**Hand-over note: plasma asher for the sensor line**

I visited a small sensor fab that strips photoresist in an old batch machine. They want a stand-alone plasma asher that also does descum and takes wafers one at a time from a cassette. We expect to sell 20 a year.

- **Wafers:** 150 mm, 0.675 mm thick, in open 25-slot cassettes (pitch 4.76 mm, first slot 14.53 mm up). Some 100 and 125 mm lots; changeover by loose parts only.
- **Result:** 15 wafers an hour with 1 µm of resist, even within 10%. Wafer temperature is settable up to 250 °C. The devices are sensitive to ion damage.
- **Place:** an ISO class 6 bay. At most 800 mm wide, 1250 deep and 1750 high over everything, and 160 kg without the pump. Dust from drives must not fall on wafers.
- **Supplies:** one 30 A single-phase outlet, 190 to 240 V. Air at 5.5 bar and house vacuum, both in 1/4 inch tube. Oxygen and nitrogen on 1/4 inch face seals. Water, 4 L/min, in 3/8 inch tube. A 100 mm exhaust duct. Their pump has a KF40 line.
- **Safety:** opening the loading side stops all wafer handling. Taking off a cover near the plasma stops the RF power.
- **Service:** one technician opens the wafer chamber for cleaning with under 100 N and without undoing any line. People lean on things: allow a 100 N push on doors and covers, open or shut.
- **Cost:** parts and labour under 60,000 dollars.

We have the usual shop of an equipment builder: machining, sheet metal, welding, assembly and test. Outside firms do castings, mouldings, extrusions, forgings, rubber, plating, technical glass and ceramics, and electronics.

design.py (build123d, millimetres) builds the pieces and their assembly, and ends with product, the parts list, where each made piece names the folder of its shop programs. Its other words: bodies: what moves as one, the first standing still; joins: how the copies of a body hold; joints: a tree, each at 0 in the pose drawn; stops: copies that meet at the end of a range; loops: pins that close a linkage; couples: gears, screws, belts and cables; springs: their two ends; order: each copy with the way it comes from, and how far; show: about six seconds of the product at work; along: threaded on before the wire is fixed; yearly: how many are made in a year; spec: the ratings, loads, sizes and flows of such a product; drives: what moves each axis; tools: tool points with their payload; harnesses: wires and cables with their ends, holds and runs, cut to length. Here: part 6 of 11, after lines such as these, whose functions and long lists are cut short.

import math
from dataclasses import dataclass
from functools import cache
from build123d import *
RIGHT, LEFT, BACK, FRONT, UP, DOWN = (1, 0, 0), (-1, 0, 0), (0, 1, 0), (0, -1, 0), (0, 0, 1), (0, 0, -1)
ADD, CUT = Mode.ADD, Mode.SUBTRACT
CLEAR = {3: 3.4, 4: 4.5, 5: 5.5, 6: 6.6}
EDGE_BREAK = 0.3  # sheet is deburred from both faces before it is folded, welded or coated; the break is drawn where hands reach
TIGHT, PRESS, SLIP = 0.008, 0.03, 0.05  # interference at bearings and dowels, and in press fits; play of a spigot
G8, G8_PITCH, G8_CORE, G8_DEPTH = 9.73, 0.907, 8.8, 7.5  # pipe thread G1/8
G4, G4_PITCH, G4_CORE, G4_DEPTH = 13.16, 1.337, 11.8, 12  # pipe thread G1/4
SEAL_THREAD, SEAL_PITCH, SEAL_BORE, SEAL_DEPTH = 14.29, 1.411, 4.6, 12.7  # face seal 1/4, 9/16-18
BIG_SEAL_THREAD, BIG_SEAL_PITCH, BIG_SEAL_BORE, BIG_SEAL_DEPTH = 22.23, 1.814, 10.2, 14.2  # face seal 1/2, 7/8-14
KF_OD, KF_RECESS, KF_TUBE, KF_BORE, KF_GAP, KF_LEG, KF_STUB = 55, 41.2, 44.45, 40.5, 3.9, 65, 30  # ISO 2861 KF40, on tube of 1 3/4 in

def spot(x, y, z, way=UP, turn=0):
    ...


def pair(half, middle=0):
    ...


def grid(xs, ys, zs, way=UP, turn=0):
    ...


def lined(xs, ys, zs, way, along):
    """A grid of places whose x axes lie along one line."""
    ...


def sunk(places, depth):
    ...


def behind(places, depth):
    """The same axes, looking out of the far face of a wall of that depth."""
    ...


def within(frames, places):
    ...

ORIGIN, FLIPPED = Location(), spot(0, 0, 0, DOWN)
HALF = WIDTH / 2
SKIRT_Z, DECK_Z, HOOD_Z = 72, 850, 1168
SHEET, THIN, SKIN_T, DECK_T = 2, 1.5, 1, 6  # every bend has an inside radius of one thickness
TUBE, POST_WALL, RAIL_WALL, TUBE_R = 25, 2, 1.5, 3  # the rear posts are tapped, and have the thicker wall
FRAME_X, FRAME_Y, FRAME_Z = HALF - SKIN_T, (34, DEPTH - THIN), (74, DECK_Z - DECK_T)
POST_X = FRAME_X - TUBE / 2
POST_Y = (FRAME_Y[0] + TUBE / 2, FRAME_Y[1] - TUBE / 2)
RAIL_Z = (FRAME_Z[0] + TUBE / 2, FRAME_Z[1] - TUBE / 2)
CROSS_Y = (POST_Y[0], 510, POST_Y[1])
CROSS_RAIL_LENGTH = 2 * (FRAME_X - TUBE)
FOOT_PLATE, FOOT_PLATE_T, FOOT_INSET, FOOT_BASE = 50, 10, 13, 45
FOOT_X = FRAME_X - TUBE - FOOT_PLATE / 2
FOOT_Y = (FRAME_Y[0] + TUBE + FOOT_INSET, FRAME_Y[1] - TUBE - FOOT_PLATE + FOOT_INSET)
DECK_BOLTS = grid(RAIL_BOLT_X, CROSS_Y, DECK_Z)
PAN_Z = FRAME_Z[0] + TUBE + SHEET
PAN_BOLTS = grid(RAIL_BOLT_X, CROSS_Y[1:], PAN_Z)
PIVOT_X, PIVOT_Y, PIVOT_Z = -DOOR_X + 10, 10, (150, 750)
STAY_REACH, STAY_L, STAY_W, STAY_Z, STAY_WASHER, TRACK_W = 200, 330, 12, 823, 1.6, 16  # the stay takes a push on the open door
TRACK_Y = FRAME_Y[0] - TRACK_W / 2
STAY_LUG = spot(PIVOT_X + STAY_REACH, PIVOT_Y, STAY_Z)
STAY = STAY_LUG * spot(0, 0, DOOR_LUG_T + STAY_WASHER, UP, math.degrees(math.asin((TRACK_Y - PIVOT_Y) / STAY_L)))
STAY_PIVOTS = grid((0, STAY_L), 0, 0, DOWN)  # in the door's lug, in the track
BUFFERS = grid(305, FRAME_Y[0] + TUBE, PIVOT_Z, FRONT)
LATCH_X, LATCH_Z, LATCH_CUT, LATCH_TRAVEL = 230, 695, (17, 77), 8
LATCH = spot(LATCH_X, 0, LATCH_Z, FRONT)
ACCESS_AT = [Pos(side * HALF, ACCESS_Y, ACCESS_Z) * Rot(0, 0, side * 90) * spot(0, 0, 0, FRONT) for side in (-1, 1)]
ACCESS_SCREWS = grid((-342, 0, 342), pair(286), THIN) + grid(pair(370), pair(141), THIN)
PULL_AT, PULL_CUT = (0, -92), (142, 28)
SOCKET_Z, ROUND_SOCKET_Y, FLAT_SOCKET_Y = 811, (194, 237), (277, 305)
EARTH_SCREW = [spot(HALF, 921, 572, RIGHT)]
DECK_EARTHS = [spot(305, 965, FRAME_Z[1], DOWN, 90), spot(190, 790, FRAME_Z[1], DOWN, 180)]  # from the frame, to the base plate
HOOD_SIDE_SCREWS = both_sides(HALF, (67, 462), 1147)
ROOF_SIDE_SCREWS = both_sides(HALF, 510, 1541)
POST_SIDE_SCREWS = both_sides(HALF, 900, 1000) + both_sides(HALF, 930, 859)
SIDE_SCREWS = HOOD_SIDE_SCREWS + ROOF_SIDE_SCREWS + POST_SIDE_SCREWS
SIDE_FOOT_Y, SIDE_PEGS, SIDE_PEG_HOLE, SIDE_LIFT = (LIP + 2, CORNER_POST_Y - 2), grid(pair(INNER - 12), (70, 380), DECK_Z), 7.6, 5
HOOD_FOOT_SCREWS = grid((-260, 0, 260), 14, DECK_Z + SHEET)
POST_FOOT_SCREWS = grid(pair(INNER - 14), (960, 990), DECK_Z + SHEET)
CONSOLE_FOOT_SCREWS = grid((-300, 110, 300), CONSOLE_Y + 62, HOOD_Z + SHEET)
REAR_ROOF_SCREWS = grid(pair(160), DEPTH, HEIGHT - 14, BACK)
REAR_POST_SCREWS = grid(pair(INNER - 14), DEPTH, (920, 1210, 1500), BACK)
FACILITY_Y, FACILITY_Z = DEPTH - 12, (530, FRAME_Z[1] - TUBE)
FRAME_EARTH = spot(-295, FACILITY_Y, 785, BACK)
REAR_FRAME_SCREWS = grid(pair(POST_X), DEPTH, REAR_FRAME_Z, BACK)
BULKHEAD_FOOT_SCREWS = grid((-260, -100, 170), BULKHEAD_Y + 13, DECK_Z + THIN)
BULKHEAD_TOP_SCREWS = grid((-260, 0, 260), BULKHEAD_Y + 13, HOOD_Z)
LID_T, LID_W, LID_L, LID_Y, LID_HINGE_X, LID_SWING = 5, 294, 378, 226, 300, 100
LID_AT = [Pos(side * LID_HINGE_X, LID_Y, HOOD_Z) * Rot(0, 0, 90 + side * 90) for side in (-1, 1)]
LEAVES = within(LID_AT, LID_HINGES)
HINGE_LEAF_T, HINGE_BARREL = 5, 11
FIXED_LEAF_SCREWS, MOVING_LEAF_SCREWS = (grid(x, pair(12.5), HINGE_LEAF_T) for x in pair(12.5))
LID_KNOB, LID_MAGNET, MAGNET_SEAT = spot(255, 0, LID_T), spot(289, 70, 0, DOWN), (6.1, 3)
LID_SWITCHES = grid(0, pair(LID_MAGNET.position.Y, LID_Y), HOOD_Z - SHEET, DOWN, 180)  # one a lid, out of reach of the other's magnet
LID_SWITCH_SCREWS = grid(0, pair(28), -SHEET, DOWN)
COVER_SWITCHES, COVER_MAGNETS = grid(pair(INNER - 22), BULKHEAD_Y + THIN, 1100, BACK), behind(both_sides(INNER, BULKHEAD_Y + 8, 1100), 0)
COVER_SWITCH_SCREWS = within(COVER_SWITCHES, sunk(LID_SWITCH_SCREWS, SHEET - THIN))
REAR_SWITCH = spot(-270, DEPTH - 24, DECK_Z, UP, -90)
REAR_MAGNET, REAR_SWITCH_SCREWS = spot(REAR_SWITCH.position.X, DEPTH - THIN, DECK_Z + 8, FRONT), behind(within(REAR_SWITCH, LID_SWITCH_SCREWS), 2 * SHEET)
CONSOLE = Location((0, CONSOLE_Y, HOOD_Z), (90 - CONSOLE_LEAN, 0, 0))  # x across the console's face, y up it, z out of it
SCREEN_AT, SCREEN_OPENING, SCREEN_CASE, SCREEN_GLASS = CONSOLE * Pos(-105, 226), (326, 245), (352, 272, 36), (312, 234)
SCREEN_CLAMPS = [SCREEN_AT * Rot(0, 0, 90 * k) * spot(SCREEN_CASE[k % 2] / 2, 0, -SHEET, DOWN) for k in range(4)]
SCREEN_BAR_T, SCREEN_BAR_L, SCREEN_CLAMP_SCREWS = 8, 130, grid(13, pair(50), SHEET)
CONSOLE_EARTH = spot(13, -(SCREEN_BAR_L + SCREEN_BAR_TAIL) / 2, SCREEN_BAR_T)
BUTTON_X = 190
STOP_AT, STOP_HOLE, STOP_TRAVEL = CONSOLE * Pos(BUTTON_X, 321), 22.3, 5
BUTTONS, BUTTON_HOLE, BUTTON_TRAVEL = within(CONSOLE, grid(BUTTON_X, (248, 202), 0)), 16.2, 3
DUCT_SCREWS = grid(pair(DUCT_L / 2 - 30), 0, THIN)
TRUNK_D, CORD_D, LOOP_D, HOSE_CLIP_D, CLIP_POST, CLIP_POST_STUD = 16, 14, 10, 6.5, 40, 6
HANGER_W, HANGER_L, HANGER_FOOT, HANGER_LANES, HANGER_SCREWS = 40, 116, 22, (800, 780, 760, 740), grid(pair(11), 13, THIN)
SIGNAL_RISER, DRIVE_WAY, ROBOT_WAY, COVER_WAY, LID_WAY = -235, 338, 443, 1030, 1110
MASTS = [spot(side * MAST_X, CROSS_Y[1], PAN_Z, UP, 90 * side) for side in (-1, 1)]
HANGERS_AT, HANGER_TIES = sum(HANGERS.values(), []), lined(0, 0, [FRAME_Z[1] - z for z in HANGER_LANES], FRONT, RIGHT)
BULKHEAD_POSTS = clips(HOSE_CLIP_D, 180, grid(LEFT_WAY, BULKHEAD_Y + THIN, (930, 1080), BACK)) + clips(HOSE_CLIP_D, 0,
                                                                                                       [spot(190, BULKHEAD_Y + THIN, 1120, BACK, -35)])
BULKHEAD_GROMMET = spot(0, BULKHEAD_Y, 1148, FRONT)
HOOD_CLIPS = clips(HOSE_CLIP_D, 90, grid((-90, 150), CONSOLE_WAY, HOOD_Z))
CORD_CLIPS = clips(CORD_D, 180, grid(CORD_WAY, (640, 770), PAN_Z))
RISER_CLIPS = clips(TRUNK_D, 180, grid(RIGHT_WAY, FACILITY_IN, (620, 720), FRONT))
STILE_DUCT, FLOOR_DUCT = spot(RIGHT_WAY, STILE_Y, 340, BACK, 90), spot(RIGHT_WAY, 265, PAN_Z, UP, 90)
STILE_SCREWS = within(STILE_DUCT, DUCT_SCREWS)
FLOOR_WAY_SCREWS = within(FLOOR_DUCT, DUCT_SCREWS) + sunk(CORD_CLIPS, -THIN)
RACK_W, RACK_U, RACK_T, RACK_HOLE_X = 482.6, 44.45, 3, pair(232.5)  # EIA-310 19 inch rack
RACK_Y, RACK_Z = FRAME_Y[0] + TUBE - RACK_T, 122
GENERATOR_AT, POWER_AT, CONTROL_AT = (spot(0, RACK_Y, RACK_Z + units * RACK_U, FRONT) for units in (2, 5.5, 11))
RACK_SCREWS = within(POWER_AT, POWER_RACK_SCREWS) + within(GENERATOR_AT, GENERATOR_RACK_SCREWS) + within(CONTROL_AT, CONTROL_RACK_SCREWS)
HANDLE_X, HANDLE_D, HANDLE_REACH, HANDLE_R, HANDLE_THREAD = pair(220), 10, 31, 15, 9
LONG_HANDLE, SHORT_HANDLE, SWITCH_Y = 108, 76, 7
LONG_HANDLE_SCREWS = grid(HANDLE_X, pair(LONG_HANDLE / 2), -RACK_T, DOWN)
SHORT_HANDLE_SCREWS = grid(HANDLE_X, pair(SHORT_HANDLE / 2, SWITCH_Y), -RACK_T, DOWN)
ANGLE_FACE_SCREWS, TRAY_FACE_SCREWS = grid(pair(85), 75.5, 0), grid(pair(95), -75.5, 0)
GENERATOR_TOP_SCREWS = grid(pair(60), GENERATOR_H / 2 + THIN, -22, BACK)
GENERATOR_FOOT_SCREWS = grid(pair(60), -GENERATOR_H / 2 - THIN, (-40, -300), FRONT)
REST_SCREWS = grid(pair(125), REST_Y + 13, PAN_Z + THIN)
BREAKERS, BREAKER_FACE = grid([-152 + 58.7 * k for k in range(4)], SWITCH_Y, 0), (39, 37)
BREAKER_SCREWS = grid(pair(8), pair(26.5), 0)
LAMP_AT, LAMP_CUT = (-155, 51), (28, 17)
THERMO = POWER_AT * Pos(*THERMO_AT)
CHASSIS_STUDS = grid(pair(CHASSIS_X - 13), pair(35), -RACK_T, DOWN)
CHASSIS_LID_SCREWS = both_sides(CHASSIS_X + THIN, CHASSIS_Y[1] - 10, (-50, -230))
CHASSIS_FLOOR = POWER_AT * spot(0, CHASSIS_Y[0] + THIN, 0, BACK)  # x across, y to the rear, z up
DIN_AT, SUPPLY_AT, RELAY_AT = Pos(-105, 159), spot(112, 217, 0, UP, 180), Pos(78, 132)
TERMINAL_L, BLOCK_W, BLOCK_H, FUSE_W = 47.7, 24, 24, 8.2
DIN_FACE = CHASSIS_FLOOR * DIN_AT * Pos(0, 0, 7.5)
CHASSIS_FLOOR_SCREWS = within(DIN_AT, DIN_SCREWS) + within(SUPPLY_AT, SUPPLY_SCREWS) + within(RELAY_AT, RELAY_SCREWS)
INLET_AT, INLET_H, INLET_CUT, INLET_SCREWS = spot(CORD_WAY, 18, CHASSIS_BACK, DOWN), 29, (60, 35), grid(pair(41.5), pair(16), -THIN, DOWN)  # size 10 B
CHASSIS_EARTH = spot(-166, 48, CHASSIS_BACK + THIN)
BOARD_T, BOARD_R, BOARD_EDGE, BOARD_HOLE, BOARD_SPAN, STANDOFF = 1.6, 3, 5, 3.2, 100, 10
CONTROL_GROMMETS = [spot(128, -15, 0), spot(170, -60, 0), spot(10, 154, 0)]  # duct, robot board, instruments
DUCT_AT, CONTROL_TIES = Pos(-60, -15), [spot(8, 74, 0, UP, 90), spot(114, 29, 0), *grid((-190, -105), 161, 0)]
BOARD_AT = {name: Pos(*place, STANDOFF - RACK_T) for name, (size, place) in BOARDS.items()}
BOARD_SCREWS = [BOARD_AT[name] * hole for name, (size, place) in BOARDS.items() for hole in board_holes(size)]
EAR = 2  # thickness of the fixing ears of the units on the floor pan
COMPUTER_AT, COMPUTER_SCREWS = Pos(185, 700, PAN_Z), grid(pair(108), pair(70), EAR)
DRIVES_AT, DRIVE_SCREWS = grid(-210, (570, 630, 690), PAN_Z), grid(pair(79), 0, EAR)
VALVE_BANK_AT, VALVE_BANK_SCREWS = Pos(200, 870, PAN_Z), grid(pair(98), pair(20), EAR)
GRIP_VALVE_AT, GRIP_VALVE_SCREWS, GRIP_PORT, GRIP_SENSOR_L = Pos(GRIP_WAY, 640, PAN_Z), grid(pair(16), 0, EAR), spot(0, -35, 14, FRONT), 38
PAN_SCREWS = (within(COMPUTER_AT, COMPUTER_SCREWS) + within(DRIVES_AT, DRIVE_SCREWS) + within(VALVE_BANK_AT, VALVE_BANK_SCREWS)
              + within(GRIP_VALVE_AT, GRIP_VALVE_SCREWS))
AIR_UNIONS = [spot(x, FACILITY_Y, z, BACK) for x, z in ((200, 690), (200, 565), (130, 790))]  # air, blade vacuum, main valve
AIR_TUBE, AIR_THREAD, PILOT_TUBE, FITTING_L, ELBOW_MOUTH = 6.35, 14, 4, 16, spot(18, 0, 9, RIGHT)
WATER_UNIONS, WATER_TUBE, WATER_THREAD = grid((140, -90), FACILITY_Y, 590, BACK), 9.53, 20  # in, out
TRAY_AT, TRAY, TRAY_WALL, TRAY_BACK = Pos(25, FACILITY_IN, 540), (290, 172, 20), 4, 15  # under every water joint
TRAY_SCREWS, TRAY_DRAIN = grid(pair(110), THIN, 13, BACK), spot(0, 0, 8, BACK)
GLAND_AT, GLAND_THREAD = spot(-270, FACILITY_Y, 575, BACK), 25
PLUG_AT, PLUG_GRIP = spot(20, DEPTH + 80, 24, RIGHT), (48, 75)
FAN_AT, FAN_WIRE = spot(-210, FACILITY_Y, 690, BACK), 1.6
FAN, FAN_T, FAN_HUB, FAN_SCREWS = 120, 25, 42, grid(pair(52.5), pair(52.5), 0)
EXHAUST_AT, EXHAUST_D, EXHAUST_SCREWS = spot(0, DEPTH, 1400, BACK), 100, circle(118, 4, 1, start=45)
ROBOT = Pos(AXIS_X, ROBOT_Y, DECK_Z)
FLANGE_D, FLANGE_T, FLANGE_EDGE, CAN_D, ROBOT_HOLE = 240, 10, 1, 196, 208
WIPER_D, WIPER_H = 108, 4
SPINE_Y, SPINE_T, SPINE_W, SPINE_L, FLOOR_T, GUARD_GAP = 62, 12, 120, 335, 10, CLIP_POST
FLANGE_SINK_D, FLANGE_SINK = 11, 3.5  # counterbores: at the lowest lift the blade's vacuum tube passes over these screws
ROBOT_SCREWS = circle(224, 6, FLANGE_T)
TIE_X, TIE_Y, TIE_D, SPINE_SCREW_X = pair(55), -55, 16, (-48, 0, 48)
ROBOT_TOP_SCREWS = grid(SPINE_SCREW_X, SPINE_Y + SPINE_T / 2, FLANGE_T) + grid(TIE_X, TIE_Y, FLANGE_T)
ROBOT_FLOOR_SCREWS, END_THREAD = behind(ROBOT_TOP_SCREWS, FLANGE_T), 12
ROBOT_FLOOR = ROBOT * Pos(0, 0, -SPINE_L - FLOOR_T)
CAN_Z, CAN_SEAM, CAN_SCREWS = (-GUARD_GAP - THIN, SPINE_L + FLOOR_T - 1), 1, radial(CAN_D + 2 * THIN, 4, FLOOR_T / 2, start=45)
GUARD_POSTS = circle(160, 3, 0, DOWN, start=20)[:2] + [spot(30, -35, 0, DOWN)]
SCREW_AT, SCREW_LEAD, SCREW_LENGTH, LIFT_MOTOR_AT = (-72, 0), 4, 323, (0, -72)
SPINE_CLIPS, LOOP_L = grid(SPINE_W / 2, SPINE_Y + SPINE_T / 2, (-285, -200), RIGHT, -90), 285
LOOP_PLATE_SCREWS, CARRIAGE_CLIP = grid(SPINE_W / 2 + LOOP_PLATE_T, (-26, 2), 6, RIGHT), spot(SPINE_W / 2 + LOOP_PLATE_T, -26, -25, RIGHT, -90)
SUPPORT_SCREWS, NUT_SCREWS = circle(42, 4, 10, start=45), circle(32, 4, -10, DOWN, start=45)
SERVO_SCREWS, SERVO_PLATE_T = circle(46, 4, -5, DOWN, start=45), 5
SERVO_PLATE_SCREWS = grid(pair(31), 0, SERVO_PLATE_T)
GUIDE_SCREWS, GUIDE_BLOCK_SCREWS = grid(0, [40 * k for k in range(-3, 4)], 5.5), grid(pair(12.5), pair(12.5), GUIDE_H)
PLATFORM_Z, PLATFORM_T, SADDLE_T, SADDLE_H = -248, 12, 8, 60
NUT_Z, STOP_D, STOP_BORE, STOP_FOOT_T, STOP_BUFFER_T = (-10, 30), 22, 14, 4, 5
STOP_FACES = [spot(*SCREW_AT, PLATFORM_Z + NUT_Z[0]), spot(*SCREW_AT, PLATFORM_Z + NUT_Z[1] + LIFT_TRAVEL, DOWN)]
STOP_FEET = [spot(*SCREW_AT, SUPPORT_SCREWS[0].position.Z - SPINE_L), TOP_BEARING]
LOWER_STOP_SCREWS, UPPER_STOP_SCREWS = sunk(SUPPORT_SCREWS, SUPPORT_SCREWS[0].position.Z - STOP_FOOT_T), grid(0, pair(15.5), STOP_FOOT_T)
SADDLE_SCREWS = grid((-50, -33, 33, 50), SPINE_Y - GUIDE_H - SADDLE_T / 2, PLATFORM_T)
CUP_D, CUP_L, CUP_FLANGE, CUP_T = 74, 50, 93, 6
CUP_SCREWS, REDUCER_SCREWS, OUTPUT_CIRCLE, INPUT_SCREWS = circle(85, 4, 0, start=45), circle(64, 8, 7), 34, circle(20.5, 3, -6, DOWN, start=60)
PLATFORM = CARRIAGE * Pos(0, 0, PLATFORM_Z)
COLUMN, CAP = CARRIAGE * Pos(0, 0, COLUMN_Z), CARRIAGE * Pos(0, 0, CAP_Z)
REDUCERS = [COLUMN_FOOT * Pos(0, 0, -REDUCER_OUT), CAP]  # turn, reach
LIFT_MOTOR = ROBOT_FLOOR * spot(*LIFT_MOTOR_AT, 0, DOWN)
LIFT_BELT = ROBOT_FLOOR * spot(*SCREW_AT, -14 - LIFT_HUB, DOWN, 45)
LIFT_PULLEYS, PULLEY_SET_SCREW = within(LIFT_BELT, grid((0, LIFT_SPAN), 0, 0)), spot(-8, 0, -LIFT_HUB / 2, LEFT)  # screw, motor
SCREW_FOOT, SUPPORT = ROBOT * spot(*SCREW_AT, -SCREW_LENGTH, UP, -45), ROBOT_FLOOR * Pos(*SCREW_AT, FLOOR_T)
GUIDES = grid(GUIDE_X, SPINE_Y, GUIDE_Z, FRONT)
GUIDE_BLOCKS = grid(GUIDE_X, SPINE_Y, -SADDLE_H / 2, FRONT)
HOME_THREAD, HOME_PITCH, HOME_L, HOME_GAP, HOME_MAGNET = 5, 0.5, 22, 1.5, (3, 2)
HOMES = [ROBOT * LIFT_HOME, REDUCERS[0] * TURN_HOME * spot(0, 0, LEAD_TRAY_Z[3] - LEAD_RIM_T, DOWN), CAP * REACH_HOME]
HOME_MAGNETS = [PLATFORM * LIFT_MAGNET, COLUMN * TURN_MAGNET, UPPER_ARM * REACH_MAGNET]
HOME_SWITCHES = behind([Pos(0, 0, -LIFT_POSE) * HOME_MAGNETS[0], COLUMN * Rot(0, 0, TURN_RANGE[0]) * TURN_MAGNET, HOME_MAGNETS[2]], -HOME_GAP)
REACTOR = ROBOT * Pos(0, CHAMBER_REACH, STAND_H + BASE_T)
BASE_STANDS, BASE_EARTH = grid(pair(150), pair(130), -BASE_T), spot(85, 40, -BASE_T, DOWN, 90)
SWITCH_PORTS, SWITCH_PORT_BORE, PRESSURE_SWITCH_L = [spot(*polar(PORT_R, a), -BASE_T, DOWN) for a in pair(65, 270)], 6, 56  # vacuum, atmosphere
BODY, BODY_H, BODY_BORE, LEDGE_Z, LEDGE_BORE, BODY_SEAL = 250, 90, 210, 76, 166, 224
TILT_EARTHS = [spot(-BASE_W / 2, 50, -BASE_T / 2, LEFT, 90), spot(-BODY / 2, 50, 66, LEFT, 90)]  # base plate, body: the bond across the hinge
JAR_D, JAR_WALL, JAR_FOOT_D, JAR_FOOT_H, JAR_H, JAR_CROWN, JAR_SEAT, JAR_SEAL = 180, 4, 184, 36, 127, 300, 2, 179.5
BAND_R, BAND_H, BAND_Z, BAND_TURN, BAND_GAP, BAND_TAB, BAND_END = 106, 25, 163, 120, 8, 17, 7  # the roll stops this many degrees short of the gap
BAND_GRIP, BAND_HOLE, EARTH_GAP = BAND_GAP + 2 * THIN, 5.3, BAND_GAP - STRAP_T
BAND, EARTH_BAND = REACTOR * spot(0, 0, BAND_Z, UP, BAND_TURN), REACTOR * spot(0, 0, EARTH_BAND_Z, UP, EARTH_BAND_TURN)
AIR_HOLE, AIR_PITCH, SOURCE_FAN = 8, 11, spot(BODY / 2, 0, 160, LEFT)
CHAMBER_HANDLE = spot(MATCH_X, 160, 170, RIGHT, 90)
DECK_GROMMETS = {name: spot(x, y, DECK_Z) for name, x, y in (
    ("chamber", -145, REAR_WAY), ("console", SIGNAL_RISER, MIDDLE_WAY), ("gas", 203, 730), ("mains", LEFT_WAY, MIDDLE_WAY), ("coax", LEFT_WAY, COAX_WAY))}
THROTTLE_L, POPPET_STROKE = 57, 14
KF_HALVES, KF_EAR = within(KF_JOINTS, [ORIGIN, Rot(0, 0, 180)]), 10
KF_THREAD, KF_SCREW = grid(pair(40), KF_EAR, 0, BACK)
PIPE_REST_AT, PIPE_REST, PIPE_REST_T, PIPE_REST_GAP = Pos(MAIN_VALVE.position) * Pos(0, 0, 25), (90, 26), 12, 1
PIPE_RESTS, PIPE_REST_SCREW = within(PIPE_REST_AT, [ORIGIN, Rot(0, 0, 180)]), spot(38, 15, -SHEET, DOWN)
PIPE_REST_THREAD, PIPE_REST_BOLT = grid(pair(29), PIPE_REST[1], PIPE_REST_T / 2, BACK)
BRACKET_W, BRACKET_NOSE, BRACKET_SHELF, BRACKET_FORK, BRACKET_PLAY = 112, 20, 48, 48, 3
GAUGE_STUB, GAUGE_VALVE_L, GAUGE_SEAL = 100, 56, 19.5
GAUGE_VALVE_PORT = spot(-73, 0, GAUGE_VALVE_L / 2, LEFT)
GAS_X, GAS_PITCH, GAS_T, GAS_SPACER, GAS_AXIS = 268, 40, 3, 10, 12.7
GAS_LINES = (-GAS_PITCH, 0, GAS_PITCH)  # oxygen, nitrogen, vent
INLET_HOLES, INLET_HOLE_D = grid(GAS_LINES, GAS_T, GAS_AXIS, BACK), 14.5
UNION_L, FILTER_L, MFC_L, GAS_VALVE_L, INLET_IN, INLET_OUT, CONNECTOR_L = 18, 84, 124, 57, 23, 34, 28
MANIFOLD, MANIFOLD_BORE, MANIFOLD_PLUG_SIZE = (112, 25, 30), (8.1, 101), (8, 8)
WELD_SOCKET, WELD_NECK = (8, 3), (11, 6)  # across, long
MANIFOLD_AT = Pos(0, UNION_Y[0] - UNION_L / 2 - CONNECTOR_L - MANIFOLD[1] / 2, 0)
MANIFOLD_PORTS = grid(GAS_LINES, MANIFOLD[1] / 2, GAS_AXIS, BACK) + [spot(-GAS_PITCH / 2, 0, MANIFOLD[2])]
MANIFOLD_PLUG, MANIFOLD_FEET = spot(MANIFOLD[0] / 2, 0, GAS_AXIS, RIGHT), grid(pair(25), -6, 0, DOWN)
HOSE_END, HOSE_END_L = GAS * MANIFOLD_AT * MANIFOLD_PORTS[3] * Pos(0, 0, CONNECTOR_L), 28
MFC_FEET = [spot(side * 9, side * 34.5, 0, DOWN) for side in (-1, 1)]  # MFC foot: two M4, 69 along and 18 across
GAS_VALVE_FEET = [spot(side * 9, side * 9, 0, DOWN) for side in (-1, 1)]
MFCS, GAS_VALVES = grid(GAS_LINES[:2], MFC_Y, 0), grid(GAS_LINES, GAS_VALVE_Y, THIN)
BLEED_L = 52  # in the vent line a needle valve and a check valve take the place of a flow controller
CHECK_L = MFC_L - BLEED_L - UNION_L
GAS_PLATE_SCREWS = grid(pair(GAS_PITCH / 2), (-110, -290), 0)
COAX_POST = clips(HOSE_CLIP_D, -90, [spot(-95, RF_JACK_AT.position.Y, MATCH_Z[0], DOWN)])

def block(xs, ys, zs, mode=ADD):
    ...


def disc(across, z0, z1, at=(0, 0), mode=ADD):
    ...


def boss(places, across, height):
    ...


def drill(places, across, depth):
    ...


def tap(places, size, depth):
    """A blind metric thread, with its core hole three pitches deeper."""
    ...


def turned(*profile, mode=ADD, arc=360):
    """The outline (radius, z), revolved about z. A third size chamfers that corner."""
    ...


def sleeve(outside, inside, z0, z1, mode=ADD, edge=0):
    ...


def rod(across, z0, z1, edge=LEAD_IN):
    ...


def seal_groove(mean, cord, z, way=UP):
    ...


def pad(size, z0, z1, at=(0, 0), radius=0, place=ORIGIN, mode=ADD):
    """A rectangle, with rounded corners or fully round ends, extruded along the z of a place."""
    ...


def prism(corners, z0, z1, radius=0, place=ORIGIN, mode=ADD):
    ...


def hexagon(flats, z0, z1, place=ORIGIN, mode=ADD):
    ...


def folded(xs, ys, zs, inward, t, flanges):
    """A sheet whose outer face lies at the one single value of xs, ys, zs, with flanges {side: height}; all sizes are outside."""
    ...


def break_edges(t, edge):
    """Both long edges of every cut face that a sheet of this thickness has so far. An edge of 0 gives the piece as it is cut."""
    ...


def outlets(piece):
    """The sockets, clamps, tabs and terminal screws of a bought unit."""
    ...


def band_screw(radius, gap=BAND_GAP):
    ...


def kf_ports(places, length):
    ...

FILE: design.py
def make_kf_clamp():
    """One of two like halves; each has a plain and a tapped ear."""
    with BuildPart() as clamp:
        block(pair(46), (0, KF_EAR), pair(8))
        disc(70, -8, 8)
        disc(47, -8, 8, mode=CUT)
        turned((23, -6.16), (28.5, -4.69), (28.5, 4.69), (23, 6.16), mode=CUT)
        block(pair(50), (-50, 0.5), pair(8), CUT)
        drill([KF_SCREW], CLEAR[5], KF_EAR)
        drill([KF_THREAD], 5, KF_EAR)
    return clamp.part


def make_throttle_body():
    with BuildPart() as body:
        kf_ports([spot(0, 0, -THROTTLE_L / 2), spot(0, 0, THROTTLE_L / 2, DOWN)], 18)
        pad((56, 56), -11, 11, radius=6)
        boss([spot(28, 0, 0, RIGHT)], 20, 22)
        pad((42, 42), 50, 98, radius=4, place=spot(0, 0, 0, RIGHT))  # stepper
        disc(KF_BORE, -11, 11, mode=CUT)
        drill([spot(60, 0, 0, RIGHT)], 6.05, 88)
        outlets("Throttle body")
    return body.part


def make_throttle_vane():
    with BuildPart() as vane:
        boss([spot(-26, 0, 0, RIGHT)], 6, 86)
        boss([spot(0, 1, 0, FRONT)], KF_BORE - 0.4, 2)
    return vane.part


def make_vacuum_elbow():
    bend = 45
    with BuildPart() as elbow:
        with BuildSketch(Plane.XY.offset(-bend)):
            Circle(KF_TUBE / 2)
            Circle(KF_BORE / 2, mode=CUT)
        revolve(axis=Axis((bend, 0, -bend), BACK), revolution_arc=90)
        kf_ports([spot(0, 0, -KF_LEG), spot(KF_LEG, 0, 0, LEFT)], KF_LEG - bend)
    return elbow.part


def make_pipe_rest():
    """One of two like halves; each has a plain and a tapped hole across the split."""
    wide, deep = PIPE_REST
    with BuildPart() as rest:
        block(pair(wide / 2), (PIPE_REST_GAP / 2, deep), (0, PIPE_REST_T))
        disc(KF_TUBE, 0, PIPE_REST_T, mode=CUT)
        drill([PIPE_REST_BOLT], CLEAR[6], deep)
        drill([PIPE_REST_THREAD], 6, deep)  # M6
        drill(sunk([PIPE_REST_SCREW], SHEET), 5, PIPE_REST_T)  # M5
    return rest.part


def make_valve_bracket(edge=EDGE_BREAK):
    """Its shelf lies under z = 0, forked round the valve's outlet. Its cheeks are welded to the facility plate, and leave the KF clamp free."""
    wall, foot, nose = FACILITY_Y - PIPE_REST_AT.position.Y, FACILITY_Z[0] + TUBE_R - PIPE_REST_AT.position.Z, PIPE_REST[1]
    with BuildPart() as bracket:
        folded(pair(BRACKET_W / 2), (wall, nose), 0, DOWN, SHEET, {LEFT: -foot, RIGHT: -foot})
        block(pair(BRACKET_W), (wall, -BRACKET_SHELF), (-3 * SHEET, 0), CUT)
        prism([(wall + BRACKET_NOSE, foot), (nose, foot), (nose, -BRACKET_NOSE)], *pair(BRACKET_W), place=Plane.YZ.location, mode=CUT)
        pad((BRACKET_FORK, BRACKET_FORK + 2 * nose), -SHEET, 0, (0, nose), BRACKET_FORK / 2, mode=CUT)
        break_edges(SHEET, edge)
        for place in within([ORIGIN, Rot(0, 0, 180)], [PIPE_REST_SCREW]):
            pad((CLEAR[5], CLEAR[5] + 2 * BRACKET_PLAY), -SHEET, 0, radius=CLEAR[5] / 2, place=place, mode=CUT)
    return bracket.part


def make_main_valve_body():
    with BuildPart() as body:
        kf_ports([spot(0, 0, 0), spot(KF_LEG, 0, KF_LEG, LEFT)], 44)
        disc(64, 39, 95)
        disc(59, 42, 92, mode=CUT)
        disc(KF_BORE, 38, 42, mode=CUT)
        drill([spot(40, 0, KF_LEG, RIGHT)], KF_BORE, 40)
        disc(10.1, 92, 95, mode=CUT)
    return body.part


def make_main_valve_actuator():
    with BuildPart() as actuator:
        pad((64, 64), 95, 103, radius=4)
        disc(62, 103, 205)
        sleeve(11, AIR_TUBE, 205, 219)
        disc(10.1, 95, 140, mode=CUT)
        disc(50, 139.5, 150 + POPPET_STROKE, mode=CUT)
    return actuator.part


def make_main_valve_poppet():
    with BuildPart() as poppet:
        turned((0, 42), (24, 42), (24, 48), (5, 48), (5, 140), (24.9, 140), (24.9, 150), (0, 150))
    return poppet.part


def make_gauge_adapter():
    with BuildPart() as adapter:
        disc(G4, -10, 0)
        hexagon(27, 0, 8)
        seal_groove(GAUGE_SEAL, 2.5, 0, DOWN)
        disc(12.7, 8, GAUGE_STUB)
        hexagon(24, GAUGE_STUB - 27, GAUGE_STUB - 19)
        disc(BIG_SEAL_THREAD, GAUGE_STUB - 19, GAUGE_STUB)
        disc(9, -10, GAUGE_STUB, mode=CUT)
    return adapter.part


def make_gauge_valve():
    """Its two beads lie at z = 0 and at its length, each in a female nut."""
    ends = [spot(0, 0, -BIG_SEAL_DEPTH, DOWN), spot(0, 0, GAUGE_VALVE_L + BIG_SEAL_DEPTH)]
    with BuildPart() as valve:
        disc(15, 0, GAUGE_VALVE_L)
        pad((36, 36), 11, GAUGE_VALVE_L - 11, radius=2)
        boss([spot(-18, 0, GAUGE_VALVE_L / 2, LEFT)], 33, 55)
        drill([GAUGE_VALVE_PORT], 5, 5)
        for end in ends:
            hexagon(27, -22.4, 0, end)
        drill(ends, BIG_SEAL_THREAD, BIG_SEAL_DEPTH)
        disc(BIG_SEAL_BORE, 0, GAUGE_VALVE_L, mode=CUT)
    return valve.part


def make_gauge():
    with BuildPart() as gauge:
        disc(BIG_SEAL_THREAD, 0, 19)
        hexagon(24, 19, 27)
        disc(12.7, 27, 40)
        disc(55, 40, 119)
        outlets("Gauge")
        disc(BIG_SEAL_BORE, 0, 40, mode=CUT)
    return gauge.part


@cache
def make_pressure_switch():
    """ISO 1179-2 stud end G1/8; its sealing ring lies captive under the hexagon."""
    with BuildPart() as switch:
        disc(G8, -6, 0)
        hexagon(19, 0, 10)
        rod(28, 10, PRESSURE_SWITCH_L - 6, 1)
        disc(9, PRESSURE_SWITCH_L - 6, PRESSURE_SWITCH_L)
        disc(4, -6, 12, mode=CUT)
    return switch.part


# ---------------------------------------------------------------- Gas panel

@cache
def male_end(length):
    """Face seal 1/4 male: the bead's top lies on z = 0 and the body below."""
    bore, thread = SEAL_BORE / 2, SEAL_THREAD / 2
    with BuildPart() as end:
        turned((bore, -0.4), (3.3, -0.4), (3.75, 0), (4.1, 0), (4.55, -0.4), (6.1, -0.4), (6.1, -4.8), (thread, -4.8), (thread, -length), (bore, -length))
    return end.part


def line_ends(length, z=0):
    return [spot(0, -length / 2, z, FRONT), spot(0, length / 2, z, BACK)]


def male_ends(places, length):
    end = male_end(length)
    with Locations(*places):
        add(end)


def make_gas_plate():
    with BuildPart() as plate:
        folded(pair(58), (MANIFOLD_AT.position.Y - MANIFOLD[1] / 2, GAS_T), -GAS_T, UP, GAS_T, {BACK: 34})
        drill(INLET_HOLES, INLET_HOLE_D, GAS_T)
        drill(GAS_PLATE_SCREWS + behind(within(MFCS, MFC_FEET) + within(MANIFOLD_AT, MANIFOLD_FEET), 0), CLEAR[4], GAS_T)
        drill(behind(within(GAS_VALVES, GAS_VALVE_FEET), -THIN), CLEAR[5], GAS_T)
    return plate.part


def make_valve_shim():
    with BuildPart() as shim:
        pad((112, 32), 0, THIN, radius=2)
        drill(within(grid(GAS_LINES, 0, 0), GAS_VALVE_FEET), CLEAR[5], THIN)
    return shim.part


def make_gas_manifold():
    with BuildPart() as manifold:
        pad(MANIFOLD[:2], 0, MANIFOLD[2])
        drill([MANIFOLD_PLUG], *MANIFOLD_BORE)
        drill(MANIFOLD_PORTS[:3], 4.5, MANIFOLD[1] / 2)
        drill(MANIFOLD_PORTS[3:], 4.5, MANIFOLD[2] - GAS_AXIS)
        drill(MANIFOLD_PORTS, *WELD_SOCKET)
        tap(MANIFOLD_FEET, 4, 6)
    return manifold.part


def make_manifold_plug():
    """Half of it stands out of the passage, for the weld."""
    with BuildPart() as plug:
        rod(MANIFOLD_PLUG_SIZE[0], *pair(MANIFOLD_PLUG_SIZE[1] / 2))
    return plug.part


def make_gas_connector():
    """Its spigot stands in the manifold, and its neck is welded all round."""
    with BuildPart() as connector:
        disc(WELD_SOCKET[0] - SLIP, -WELD_SOCKET[1], 0)
        disc(WELD_NECK[0], 0, WELD_NECK[1])
        hexagon(16, WELD_NECK[1], CONNECTOR_L - 15.7)
        male_ends([spot(0, 0, CONNECTOR_L)], 15.7)
        disc(SEAL_BORE, -WELD_SOCKET[1], CONNECTOR_L - 12, mode=CUT)
    return connector.part


def make_gas_inlet():
    with BuildPart() as inlet:
        hexagon(19, 15.7 - INLET_IN, 0)
        male_ends([spot(0, 0, -INLET_IN, DOWN)], 15.7)
        male_ends([spot(0, 0, INLET_OUT)], INLET_OUT)
        disc(SEAL_BORE, -10, 0, mode=CUT)
    return inlet.part


def make_gas_union():
    mouths = line_ends(UNION_L + 2 * SEAL_DEPTH)
    with BuildPart() as union:
        boss([spot(0, UNION_L / 2, 0, FRONT)], 8.9, UNION_L)
        for mouth in mouths:
            hexagon(19.05, -20.6, 0, mouth)
        drill(mouths, SEAL_THREAD, SEAL_DEPTH)
        drill(mouths[:1], SEAL_BORE, UNION_L + 2 * SEAL_DEPTH)
    return union.part


def make_hose_end():
    """Its bead lies on z = 0, in a female nut."""
    with BuildPart() as end:
        hexagon(19.05, -SEAL_DEPTH, 20.6 - SEAL_DEPTH)
        disc(8.9, 0, HOSE_END_L)
        disc(SEAL_THREAD, -SEAL_DEPTH, 0, mode=CUT)
        disc(SEAL_BORE, 0, HOSE_END_L, mode=CUT)
    return end.part


def make_gas_filter():
    with BuildPart() as can:
        boss([spot(0, 23, 0, FRONT)], 21, 46)
        male_ends(line_ends(FILTER_L), 19)
        drill(line_ends(FILTER_L)[:1], SEAL_BORE, FILTER_L)
    return can.part


@cache
def make_flow_controller():
    with BuildPart() as controller:
        pad((28.5, 80), 0, 29.4)
        male_ends(line_ends(MFC_L, GAS_AXIS), 22)
        drill(line_ends(MFC_L, GAS_AXIS)[:1], SEAL_BORE, MFC_L)
        drill(MFC_FEET, 4, 6)
        pad((27.5, 78), 29.4, 122, radius=2)
        outlets("Oxygen controller")
    return controller.part


def make_bleed_valve():
    """It sets how fast the chamber fills with nitrogen."""
    with BuildPart() as valve:
        pad((19, BLEED_L - 2 * 15.7), -9.5, 9.5, radius=1)
        male_ends(line_ends(BLEED_L), 15.7)
        hexagon(16, 9.5, 16)
        turned((0, 16), (7, 16), (7, 38), (3, 38), (3, 42), (6.5, 42), (6.5, 62, 1), (0, 62))
        drill(line_ends(BLEED_L)[:1], SEAL_BORE, BLEED_L)
    return valve.part


def make_check_valve():
    with BuildPart() as valve:
        hexagon(19, *pair(CHECK_L / 2 - 15.7), spot(0, 0, 0, FRONT))
        male_ends(line_ends(CHECK_L), 15.7)
        drill(line_ends(CHECK_L)[:1], SEAL_BORE, CHECK_L)
    return valve.part


def make_gas_valve():
    ends = line_ends(GAS_VALVE_L, GAS_AXIS - THIN)
    with BuildPart() as valve:
        pad((28.5, 28.5), 0, 22.4)
        turned((0, 22.4), (13, 22.4), (13, 32), (9, 32), (9, 38), (17, 38), (17, 70), (15, 72), (2.5, 72), (2.5, 67), (0, 67))
        male_ends(ends, 14.25)
        drill(ends[:1], SEAL_BORE, GAS_VALVE_L)
        drill(GAS_VALVE_FEET, 5, 6)
    return valve.part


# ---------------------------------------------------------------- Where each copy stands

def on_masts(places):
    """The middle pair of these bears on the masts' feet."""
    return [place * Pos(0, 0, THIN * (round(place.position.Y) == CROSS_Y[1])) for place in places]


BAND_SCREWS = [BAND * band_screw(BAND_R), EARTH_BAND * band_screw(JAR_FOOT_D / 2, EARTH_GAP)]
BONDS = [SCREEN_CLAMPS[0] * CONSOLE_EARTH, REACTOR * BASE_EARTH, DECK_EARTHS[0], *within(REACTOR, TILT_EARTHS), DECK_EARTHS[1]]
EARTH_STUDS = [behind(EARTH_SCREW, SKIN_T + 2)[0] * Rot(0, 0, 180), *behind([FRAME_EARTH], THIN + 2),  # skin, facility plate,
               behind([POWER_AT * CHASSIS_EARTH], THIN + 2)[0] * Rot(0, 0, 180), POWER_AT * CHASSIS_EARTH]  # outside and inside the power box

PLACES = {
    # Frame
    "Front post": grid(pair(POST_X), POST_Y[0], FRAME_Z[0]),
    "Rear post": grid(pair(POST_X), POST_Y[1], FRAME_Z[0]),
    "Side rail": grid(pair(POST_X), FRAME_Y[0] + TUBE, RAIL_Z, BACK),
    "Cross rail": grid(-CROSS_RAIL_LENGTH / 2, CROSS_Y, RAIL_Z, RIGHT),
    "Facility rail": [spot(-CROSS_RAIL_LENGTH / 2, POST_Y[1], FACILITY_Z[0] - TUBE / 2, RIGHT, -90)],
    "Facility plate": [ORIGIN],
    "Valve bracket": [PIPE_REST_AT],
    "Foot plate": [spot(x, y, PAN_Z - SHEET - FOOT_PLATE_T) for y in FOOT_Y for x in pair(FOOT_X)],
    "Levelling foot": grid(pair(FOOT_X), FOOT_Y, 0),
    "Foot nut": grid(pair(FOOT_X), FOOT_Y, PAN_Z),
    "Foot lock nut": grid(pair(FOOT_X), FOOT_Y, PAN_Z - SHEET - FOOT_PLATE_T, DOWN),
    "Rack frame": [ORIGIN],
    "Hinge arm": grid(PIVOT_X, PIVOT_Y, PIVOT_Z),
    "Latch keeper": [Pos(LATCH_X + 20, RACK_Y + RACK_T, LATCH_Z - 29)],
    "Left skin": [ORIGIN],
    "Right skin": [ORIGIN],
    "Rail sleeve": sunk(sunk(PAN_BOLTS, SHEET) + sunk(DECK_BOLTS, DECK_T), TUBE - RAIL_WALL),
    "Deck": [ORIGIN],
    "Deck bolt": DECK_BOLTS,
    "Deck nut": on_masts(behind(DECK_BOLTS, DECK_T + TUBE)),
    "Deck grommet": list(DECK_GROMMETS.values()),
    "Floor pan": [ORIGIN],
    "Pan bolt": on_masts(PAN_BOLTS),
    "Pan nut": behind(PAN_BOLTS, SHEET + TUBE),
    "Pan clinch nut": behind(PAN_SCREWS, EAR + SHEET) + behind(REST_SCREWS + FLOOR_WAY_SCREWS, THIN + SHEET),
    # Door and covers
    "Door": [ORIGIN],
    "Door lug": grid(PIVOT_X, PIVOT_Y, PIVOT_Z) + [STAY_LUG],
    "Door pivot": grid(PIVOT_X, PIVOT_Y, PIVOT_Z) + within(STAY, STAY_PIVOTS),
    "Door stay": [STAY],
    "Stay washer": within(STAY, STAY_PIVOTS),
    "Stay track": [Pos(0, TRACK_Y, STAY_Z)],
    "Door buffer": BUFFERS,
    "Latch housing": [LATCH],
    "Latch slider": [LATCH],
    "Access panel": ACCESS_AT,
    "Access screw": within(ACCESS_AT, ACCESS_SCREWS),
    "Skin clinch nut": behind(within(ACCESS_AT, ACCESS_SCREWS), THIN + SKIN_T) + behind(EARTH_SCREW, SKIN_T),
    "Recessed pull": within(ACCESS_AT, [Pos(*PULL_AT, THIN)]),
    "Round socket": grid(HALF, ROUND_SOCKET_Y, SOCKET_Z, RIGHT),
    "Flat socket": [spot(HALF, y, SOCKET_Z, RIGHT, 90) for y in FLAT_SOCKET_Y],
    "Earth screw": [*EARTH_SCREW, FRAME_EARTH, *sunk(EARTH_STUDS[3:], -0.8)],
    "Earth clinch nut": sunk(EARTH_STUDS[1:3], 2),
    "Earth lug": EARTH_STUDS,
    "Earth nut": sunk(EARTH_STUDS[:3], -0.8),
    "Bond lug": BONDS,
    "Bond screw": sunk(BONDS, -0.8),
    "Hood": [ORIGIN],
    "Hood clinch nut": behind(HOOD_SIDE_SCREWS, THIN + SHEET) + behind(CONSOLE_FOOT_SCREWS, 2 * SHEET) + behind(HOOD_CLIPS, SHEET)
        + behind(within(LEAVES, FIXED_LEAF_SCREWS), HINGE_LEAF_T + LID_T + SHEET),
    "Hood foot screw": HOOD_FOOT_SCREWS,
    "Hood top screw": BULKHEAD_TOP_SCREWS,
    "Console": [ORIGIN],
    "Console clinch nut": behind(ROOF_SIDE_SCREWS + REAR_ROOF_SCREWS, THIN + SHEET),
    "Console screw": CONSOLE_FOOT_SCREWS,
    "Left upper side": [ORIGIN],
    "Right upper side": [ORIGIN],
    "Side peg": SIDE_PEGS,
    "Side screw": SIDE_SCREWS,
    "Left corner post": [ORIGIN],
    "Right corner post": [ORIGIN],
    "Corner clinch nut": sorted(behind(POST_SIDE_SCREWS + REAR_POST_SCREWS, THIN + SHEET), key=lambda place: place.position.X),
    "Corner screw": POST_FOOT_SCREWS,
    "Upper rear panel": [ORIGIN],
    "Upper rear screw": REAR_POST_SCREWS + REAR_ROOF_SCREWS,
    "Lower rear panel": [ORIGIN],
    "Lower rear screw": REAR_FRAME_SCREWS,
    "Bulkhead": [ORIGIN],
    "Small grommet": [BULKHEAD_GROMMET],
    "Bulkhead clinch nut": behind(BULKHEAD_TOP_SCREWS, SHEET + THIN) + behind(BULKHEAD_POSTS, THIN),
    "Bulkhead screw": BULKHEAD_FOOT_SCREWS,
    "Lid": LID_AT,
    "Hinge pad": LID_AT,
    "Fixed leaf": LEAVES,
    "Moving leaf": LEAVES,
    "Hinge screw": within(LEAVES, FIXED_LEAF_SCREWS),
    "Lid screw": within(LEAVES, MOVING_LEAF_SCREWS),
    "Lid nut": behind(within(LEAVES, MOVING_LEAF_SCREWS), HINGE_LEAF_T + LID_T),
    "Lid knob": within(LID_AT, [LID_KNOB]),
    "Knob screw": behind(within(LID_AT, [LID_KNOB]), LID_T),
    "Lid magnet": sunk(within(LID_AT, [LID_MAGNET]), 3),
    "Lid switch": LID_SWITCHES,
    "Switch screw": within(LID_SWITCHES, LID_SWITCH_SCREWS),
    "Switch nut": behind(within(LID_SWITCHES, LID_SWITCH_SCREWS), 2 * SHEET) + behind(COVER_SWITCH_SCREWS, THIN + SHEET),
    "Cover switch": [*COVER_SWITCHES, REAR_SWITCH],
    "Cover switch screw": COVER_SWITCH_SCREWS,
    "Rear switch screw": REAR_SWITCH_SCREWS,
    "Cover magnet": [*COVER_MAGNETS, REAR_MAGNET],
    # Console fittings
    "Screen case": [SCREEN_AT],
    "Screen glass": [SCREEN_AT],
    "Screen bar": SCREEN_CLAMPS,
    "Screen clamp": sunk(SCREEN_CLAMPS, -SCREEN_BAR_T),
    "Screen screw": sunk(within(SCREEN_CLAMPS, SCREEN_CLAMP_SCREWS), -SCREEN_BAR_T),
    "Stop body": [STOP_AT],
    "Stop head": [STOP_AT],
    "Stop nut": behind([STOP_AT], SHEET),
    "Stop contacts": [STOP_AT],
    "Button body": BUTTONS,
    "Button cap": BUTTONS,
    "Button nut": behind(BUTTONS, SHEET),
    # Rack units
    "Rack screw": RACK_SCREWS,
    "Rack clinch nut": behind(RACK_SCREWS, RACK_T + THIN) + behind(BUFFERS, THIN),
    "Generator panel": [GENERATOR_AT],
    "Long handle": within(GENERATOR_AT, grid(HANDLE_X, 0, 0)),
    "Long handle screw": within(GENERATOR_AT, LONG_HANDLE_SCREWS),
    "Generator case": [GENERATOR_AT],
    "Generator keypad": [GENERATOR_AT],
    "Generator display": [GENERATOR_AT],
    "Generator keys": [GENERATOR_AT],
    "Generator grilles": [GENERATOR_AT],
    "Generator tray": [GENERATOR_AT],
    "Tray clinch nut": behind(within(GENERATOR_AT, TRAY_FACE_SCREWS), RACK_T + THIN),
    "Generator angle": [GENERATOR_AT],
    "Angle clinch nut": behind(within(GENERATOR_AT, ANGLE_FACE_SCREWS), RACK_T + THIN),
    "Generator screw": within(GENERATOR_AT, GENERATOR_TOP_SCREWS + GENERATOR_FOOT_SCREWS),
    "Generator face screw": within(GENERATOR_AT, ANGLE_FACE_SCREWS + TRAY_FACE_SCREWS),
    "Generator rest": [ORIGIN],
    "Power panel": [POWER_AT],
    "Short handle": within(POWER_AT, grid(HANDLE_X, SWITCH_Y, 0)) + [REACTOR * CHAMBER_HANDLE],
    "Short handle screw": within(POWER_AT, SHORT_HANDLE_SCREWS),
    "Breaker": within(POWER_AT, BREAKERS),
    "Breaker screw": within(POWER_AT, within(BREAKERS, BREAKER_SCREWS)),
    "Power lamp": [POWER_AT * Pos(*LAMP_AT)],
    "Controller case": [THERMO],
    "Controller display": [THERMO],
    "Controller keys": [THERMO],
    "Controller clamp": [THERMO],
    "Power chassis": [POWER_AT],
    "Chassis stud": within(POWER_AT, CHASSIS_STUDS),
    "Chassis nut": sunk(within(POWER_AT, CHASSIS_STUDS), -THIN),
    "Chassis clinch nut": behind(within(POWER_AT, CHASSIS_LID_SCREWS), 2 * THIN)
        + [CHASSIS_FLOOR * spot(screw.position.X, screw.position.Y, -THIN, DOWN) for screw in CHASSIS_FLOOR_SCREWS],
    "Mains inlet": [POWER_AT * INLET_AT],
    "Mains inlet screw": within(POWER_AT * INLET_AT, INLET_SCREWS),
    "Power lid": [POWER_AT],
    "Power lid screw": within(POWER_AT, CHASSIS_LID_SCREWS),
    "DIN rail": [CHASSIS_FLOOR * DIN_AT],
    "Contactor": [DIN_FACE * Pos(-45, 0)],
    "Safety relay": [DIN_FACE * Pos(77, 0)],
    "Terminal": within(DIN_FACE, grid((23, 49), 0, 0)),
    "Earth terminal": [DIN_FACE * Pos(-5, 0)],
    "Fuse terminal": within(DIN_FACE, grid(pair(FUSE_W / 2, -78), 0, 0)),
    "Supply": [CHASSIS_FLOOR * SUPPLY_AT],
    "Heater relay": [CHASSIS_FLOOR * RELAY_AT],
    "Switchgear screw": within(CHASSIS_FLOOR, CHASSIS_FLOOR_SCREWS),
    # Controls and utilities
    "Control panel": [CONTROL_AT],
    "Control grommet": within(CONTROL_AT, CONTROL_GROMMETS),
    "Main board": [CONTROL_AT * BOARD_AT["main"]],
    "Robot board": [CONTROL_AT * BOARD_AT["robot"]],
    "Distribution board": [CONTROL_AT * BOARD_AT["distribution"]],
    "Board standoff": sunk(within(CONTROL_AT, BOARD_SCREWS), BOARD_T + STANDOFF),
    "Board screw": within(CONTROL_AT, BOARD_SCREWS),
    "Computer": [COMPUTER_AT],
    "Servo drive": DRIVES_AT,
    "Valve bank": [VALVE_BANK_AT],
    "Grip valve": [GRIP_VALVE_AT],
    "Grip sensor": [GRIP_VALVE_AT * GRIP_PORT],
    "Pan screw": PAN_SCREWS + REST_SCREWS + FLOOR_WAY_SCREWS,
    "Air union": AIR_UNIONS[1:],
    "Air connector": AIR_UNIONS[:1],
    "Air union nut": behind(AIR_UNIONS, THIN),
    "Air regulator": AIR_UNIONS[:1],
    "Water union": WATER_UNIONS[:1],
    "Water connector": WATER_UNIONS[1:],
    "Water union nut": behind(WATER_UNIONS, THIN),
    "Flow switch": WATER_UNIONS[1:],
    "Drip tray": [TRAY_AT],
    "Drip tray screw": within(TRAY_AT, TRAY_SCREWS),
    "Cable gland": [GLAND_AT],
    "Gland nut": behind([GLAND_AT], THIN),
    "Mains plug": [PLUG_AT],
    "Fan frame": [FAN_AT * Rot(0, 0, 180), REACTOR * SOURCE_FAN],
    "Fan rotor": [FAN_AT, REACTOR * SOURCE_FAN],
    "Fan guard": behind([FAN_AT], THIN + FAN_T),
    "Fan screw": within(FAN_AT, FAN_SCREWS),
    "Fan nut": behind(within(FAN_AT, FAN_SCREWS), THIN + FAN_T + FAN_WIRE),
    "Exhaust collar": [EXHAUST_AT],
    "Exhaust screw": within(EXHAUST_AT, EXHAUST_SCREWS),
    "Exhaust clinch nut": behind(within(EXHAUST_AT, EXHAUST_SCREWS), 1 + THIN),
    # Cable ways
    "Short duct": [CONTROL_AT * DUCT_AT, FLOOR_DUCT, STILE_DUCT],
    "Short duct cover": [CONTROL_AT * DUCT_AT, FLOOR_DUCT, STILE_DUCT],
    "Duct screw": within(CONTROL_AT * DUCT_AT, DUCT_SCREWS),
    "Duct clinch nut": behind(within(CONTROL_AT * DUCT_AT, DUCT_SCREWS), THIN + RACK_T),
    "Stile screw": STILE_SCREWS,
    "Stile clinch nut": behind(STILE_SCREWS, 2 * THIN),
    "Trunk clip": RISER_CLIPS,
    "Riser screw": behind(RISER_CLIPS, THIN),
    "Riser nut": sunk(RISER_CLIPS, -THIN),
    "Cable mast": MASTS,
    "Cable hanger": HANGERS_AT,
    "Hanger screw": within(HANGERS_AT, HANGER_SCREWS),
    "Bulkhead post": BULKHEAD_POSTS,
    "Bulkhead clip": sunk(BULKHEAD_POSTS, -CLIP_POST),
    "Bulkhead clip screw": sunk(BULKHEAD_POSTS, -CLIP_POST - THIN),
    "Hood clip": HOOD_CLIPS,
    "Hood clip screw": sunk(HOOD_CLIPS, -THIN),
    "Coax post": within(REACTOR, COAX_POST),
    "Coax clip": within(REACTOR, sunk(COAX_POST, -CLIP_POST)),
    "Coax clip screw": within(REACTOR, sunk(COAX_POST, -CLIP_POST - THIN)),
    "Cord clip": CORD_CLIPS,
    "Skin tie base": lined(FRAME_X, EARTH_STUDS[0].position.Y, (650, 750), LEFT, UP),
    "Deck tie base": lined(SIGNAL_RISER + 10, (720, 900), DECK_Z, UP, BACK),
    "Hood tie base": lined(0, (490, 380, LID_Y), HOOD_Z - SHEET, DOWN, BACK),
    "Console tie base": within(CONSOLE, lined(BUTTON_X + 50, (70, 140), -SHEET, DOWN, BACK)),
    "Screen tie base": within(SCREEN_AT, lined((-115, -60), -105, -SHEET - SCREEN_CASE[2], DOWN, BACK)),
    "Chamber tie base": within(REACTOR, lined(BODY / 2, 75, 63, RIGHT, BACK)),
    # Robot: lift
    "Robot flange": [ROBOT],
    "Column wiper": sunk([ROBOT], WIPER_H - FLANGE_T),
    "Robot screw": within(ROBOT, sunk(ROBOT_SCREWS, FLANGE_SINK)),
    "Robot spine": [ROBOT],
    "Tie rod": within(ROBOT, grid(TIE_X, TIE_Y, -SPINE_L)),
    "Lower stop": within(ROBOT, STOP_FEET[:1]),
    "Upper stop": within(ROBOT, STOP_FEET[1:]),
    "Upper stop screw": within(ROBOT * STOP_FEET[1], UPPER_STOP_SCREWS),
    "Stop buffer": within(ROBOT, sunk(STOP_FACES, STOP_BUFFER_T)),
    "Robot top screw": within(ROBOT, ROBOT_TOP_SCREWS),
    "Robot floor": [ROBOT_FLOOR],
    "Robot floor screw": within(ROBOT_FLOOR, ROBOT_FLOOR_SCREWS),
    "Robot can": [ROBOT_FLOOR, ROBOT_FLOOR * Rot(0, 0, 180)],
    "Can screw": within(ROBOT_FLOOR, CAN_SCREWS),
    "Guard post": within(ROBOT_FLOOR, GUARD_POSTS),
    "Belt guard": sunk([ROBOT_FLOOR], GUARD_GAP + THIN),
    "Guard screw": sunk(within(ROBOT_FLOOR, GUARD_POSTS), -GUARD_GAP - THIN),
    "Servo plate": [LIFT_MOTOR],
    "Servo plate screw": within(LIFT_MOTOR, SERVO_PLATE_SCREWS),
    "Lift servo case": [LIFT_MOTOR],
    "Lift servo shaft": [LIFT_MOTOR * Rot(0, 0, 45)],
    "Lift servo screw": within(LIFT_MOTOR, SERVO_SCREWS),
    "Lift pulley": LIFT_PULLEYS,
    "Pulley set screw": within(LIFT_PULLEYS, [PULLEY_SET_SCREW]),
    "Lift belt": [LIFT_BELT * Pos(0, 0, 6.35)],
    "Ball screw": [SCREW_FOOT],
    "Ball nut": [PLATFORM * Pos(*SCREW_AT)],
    "Ball nut screw": within(PLATFORM * Pos(*SCREW_AT), NUT_SCREWS),
    "Support housing": [SUPPORT],
    "Support rings": [SUPPORT],
    "Support screw": within(ROBOT * STOP_FEET[0], LOWER_STOP_SCREWS),
    "Top bearing outer": [ROBOT * Pos(*SCREW_AT)],
    "Top bearing inner": [ROBOT * Pos(*SCREW_AT)],
    "Guide rail": within(ROBOT, GUIDES),
    "Guide block": within(PLATFORM, GUIDE_BLOCKS),
    "Guide screw": within(ROBOT, within(GUIDES, GUIDE_SCREWS)),
    "Lift saddle": [PLATFORM],
    "Saddle screw": sunk(within(PLATFORM, within(GUIDE_BLOCKS, GUIDE_BLOCK_SCREWS)), -SADDLE_T),
    "Lift platform": [PLATFORM],
    "Platform screw": within(PLATFORM, SADDLE_SCREWS),
    "Loop bracket": [PLATFORM],
    "Loop bracket screw": within(PLATFORM, LOOP_PLATE_SCREWS),
    "Loop clip": [*within(ROBOT, SPINE_CLIPS), PLATFORM * CARRIAGE_CLIP],
    "Loop screw": sunk([*within(ROBOT, SPINE_CLIPS), PLATFORM * CARRIAGE_CLIP], -THIN),
    "Home switch": HOME_SWITCHES,
    "Home nut": HOMES,
    "Home magnet": sunk(HOME_MAGNETS, HOME_MAGNET[1]),
    # Robot: column and arm; of two like sets the first turns the column or is the elbow, the second reaches or is the wrist
    "Motor cup": REDUCERS,
    "Cup screw": within(REDUCERS[0], CUP_SCREWS) + behind(within(CAP, CUP_SCREWS), CUP_T),
    "Reducer housing": REDUCERS,
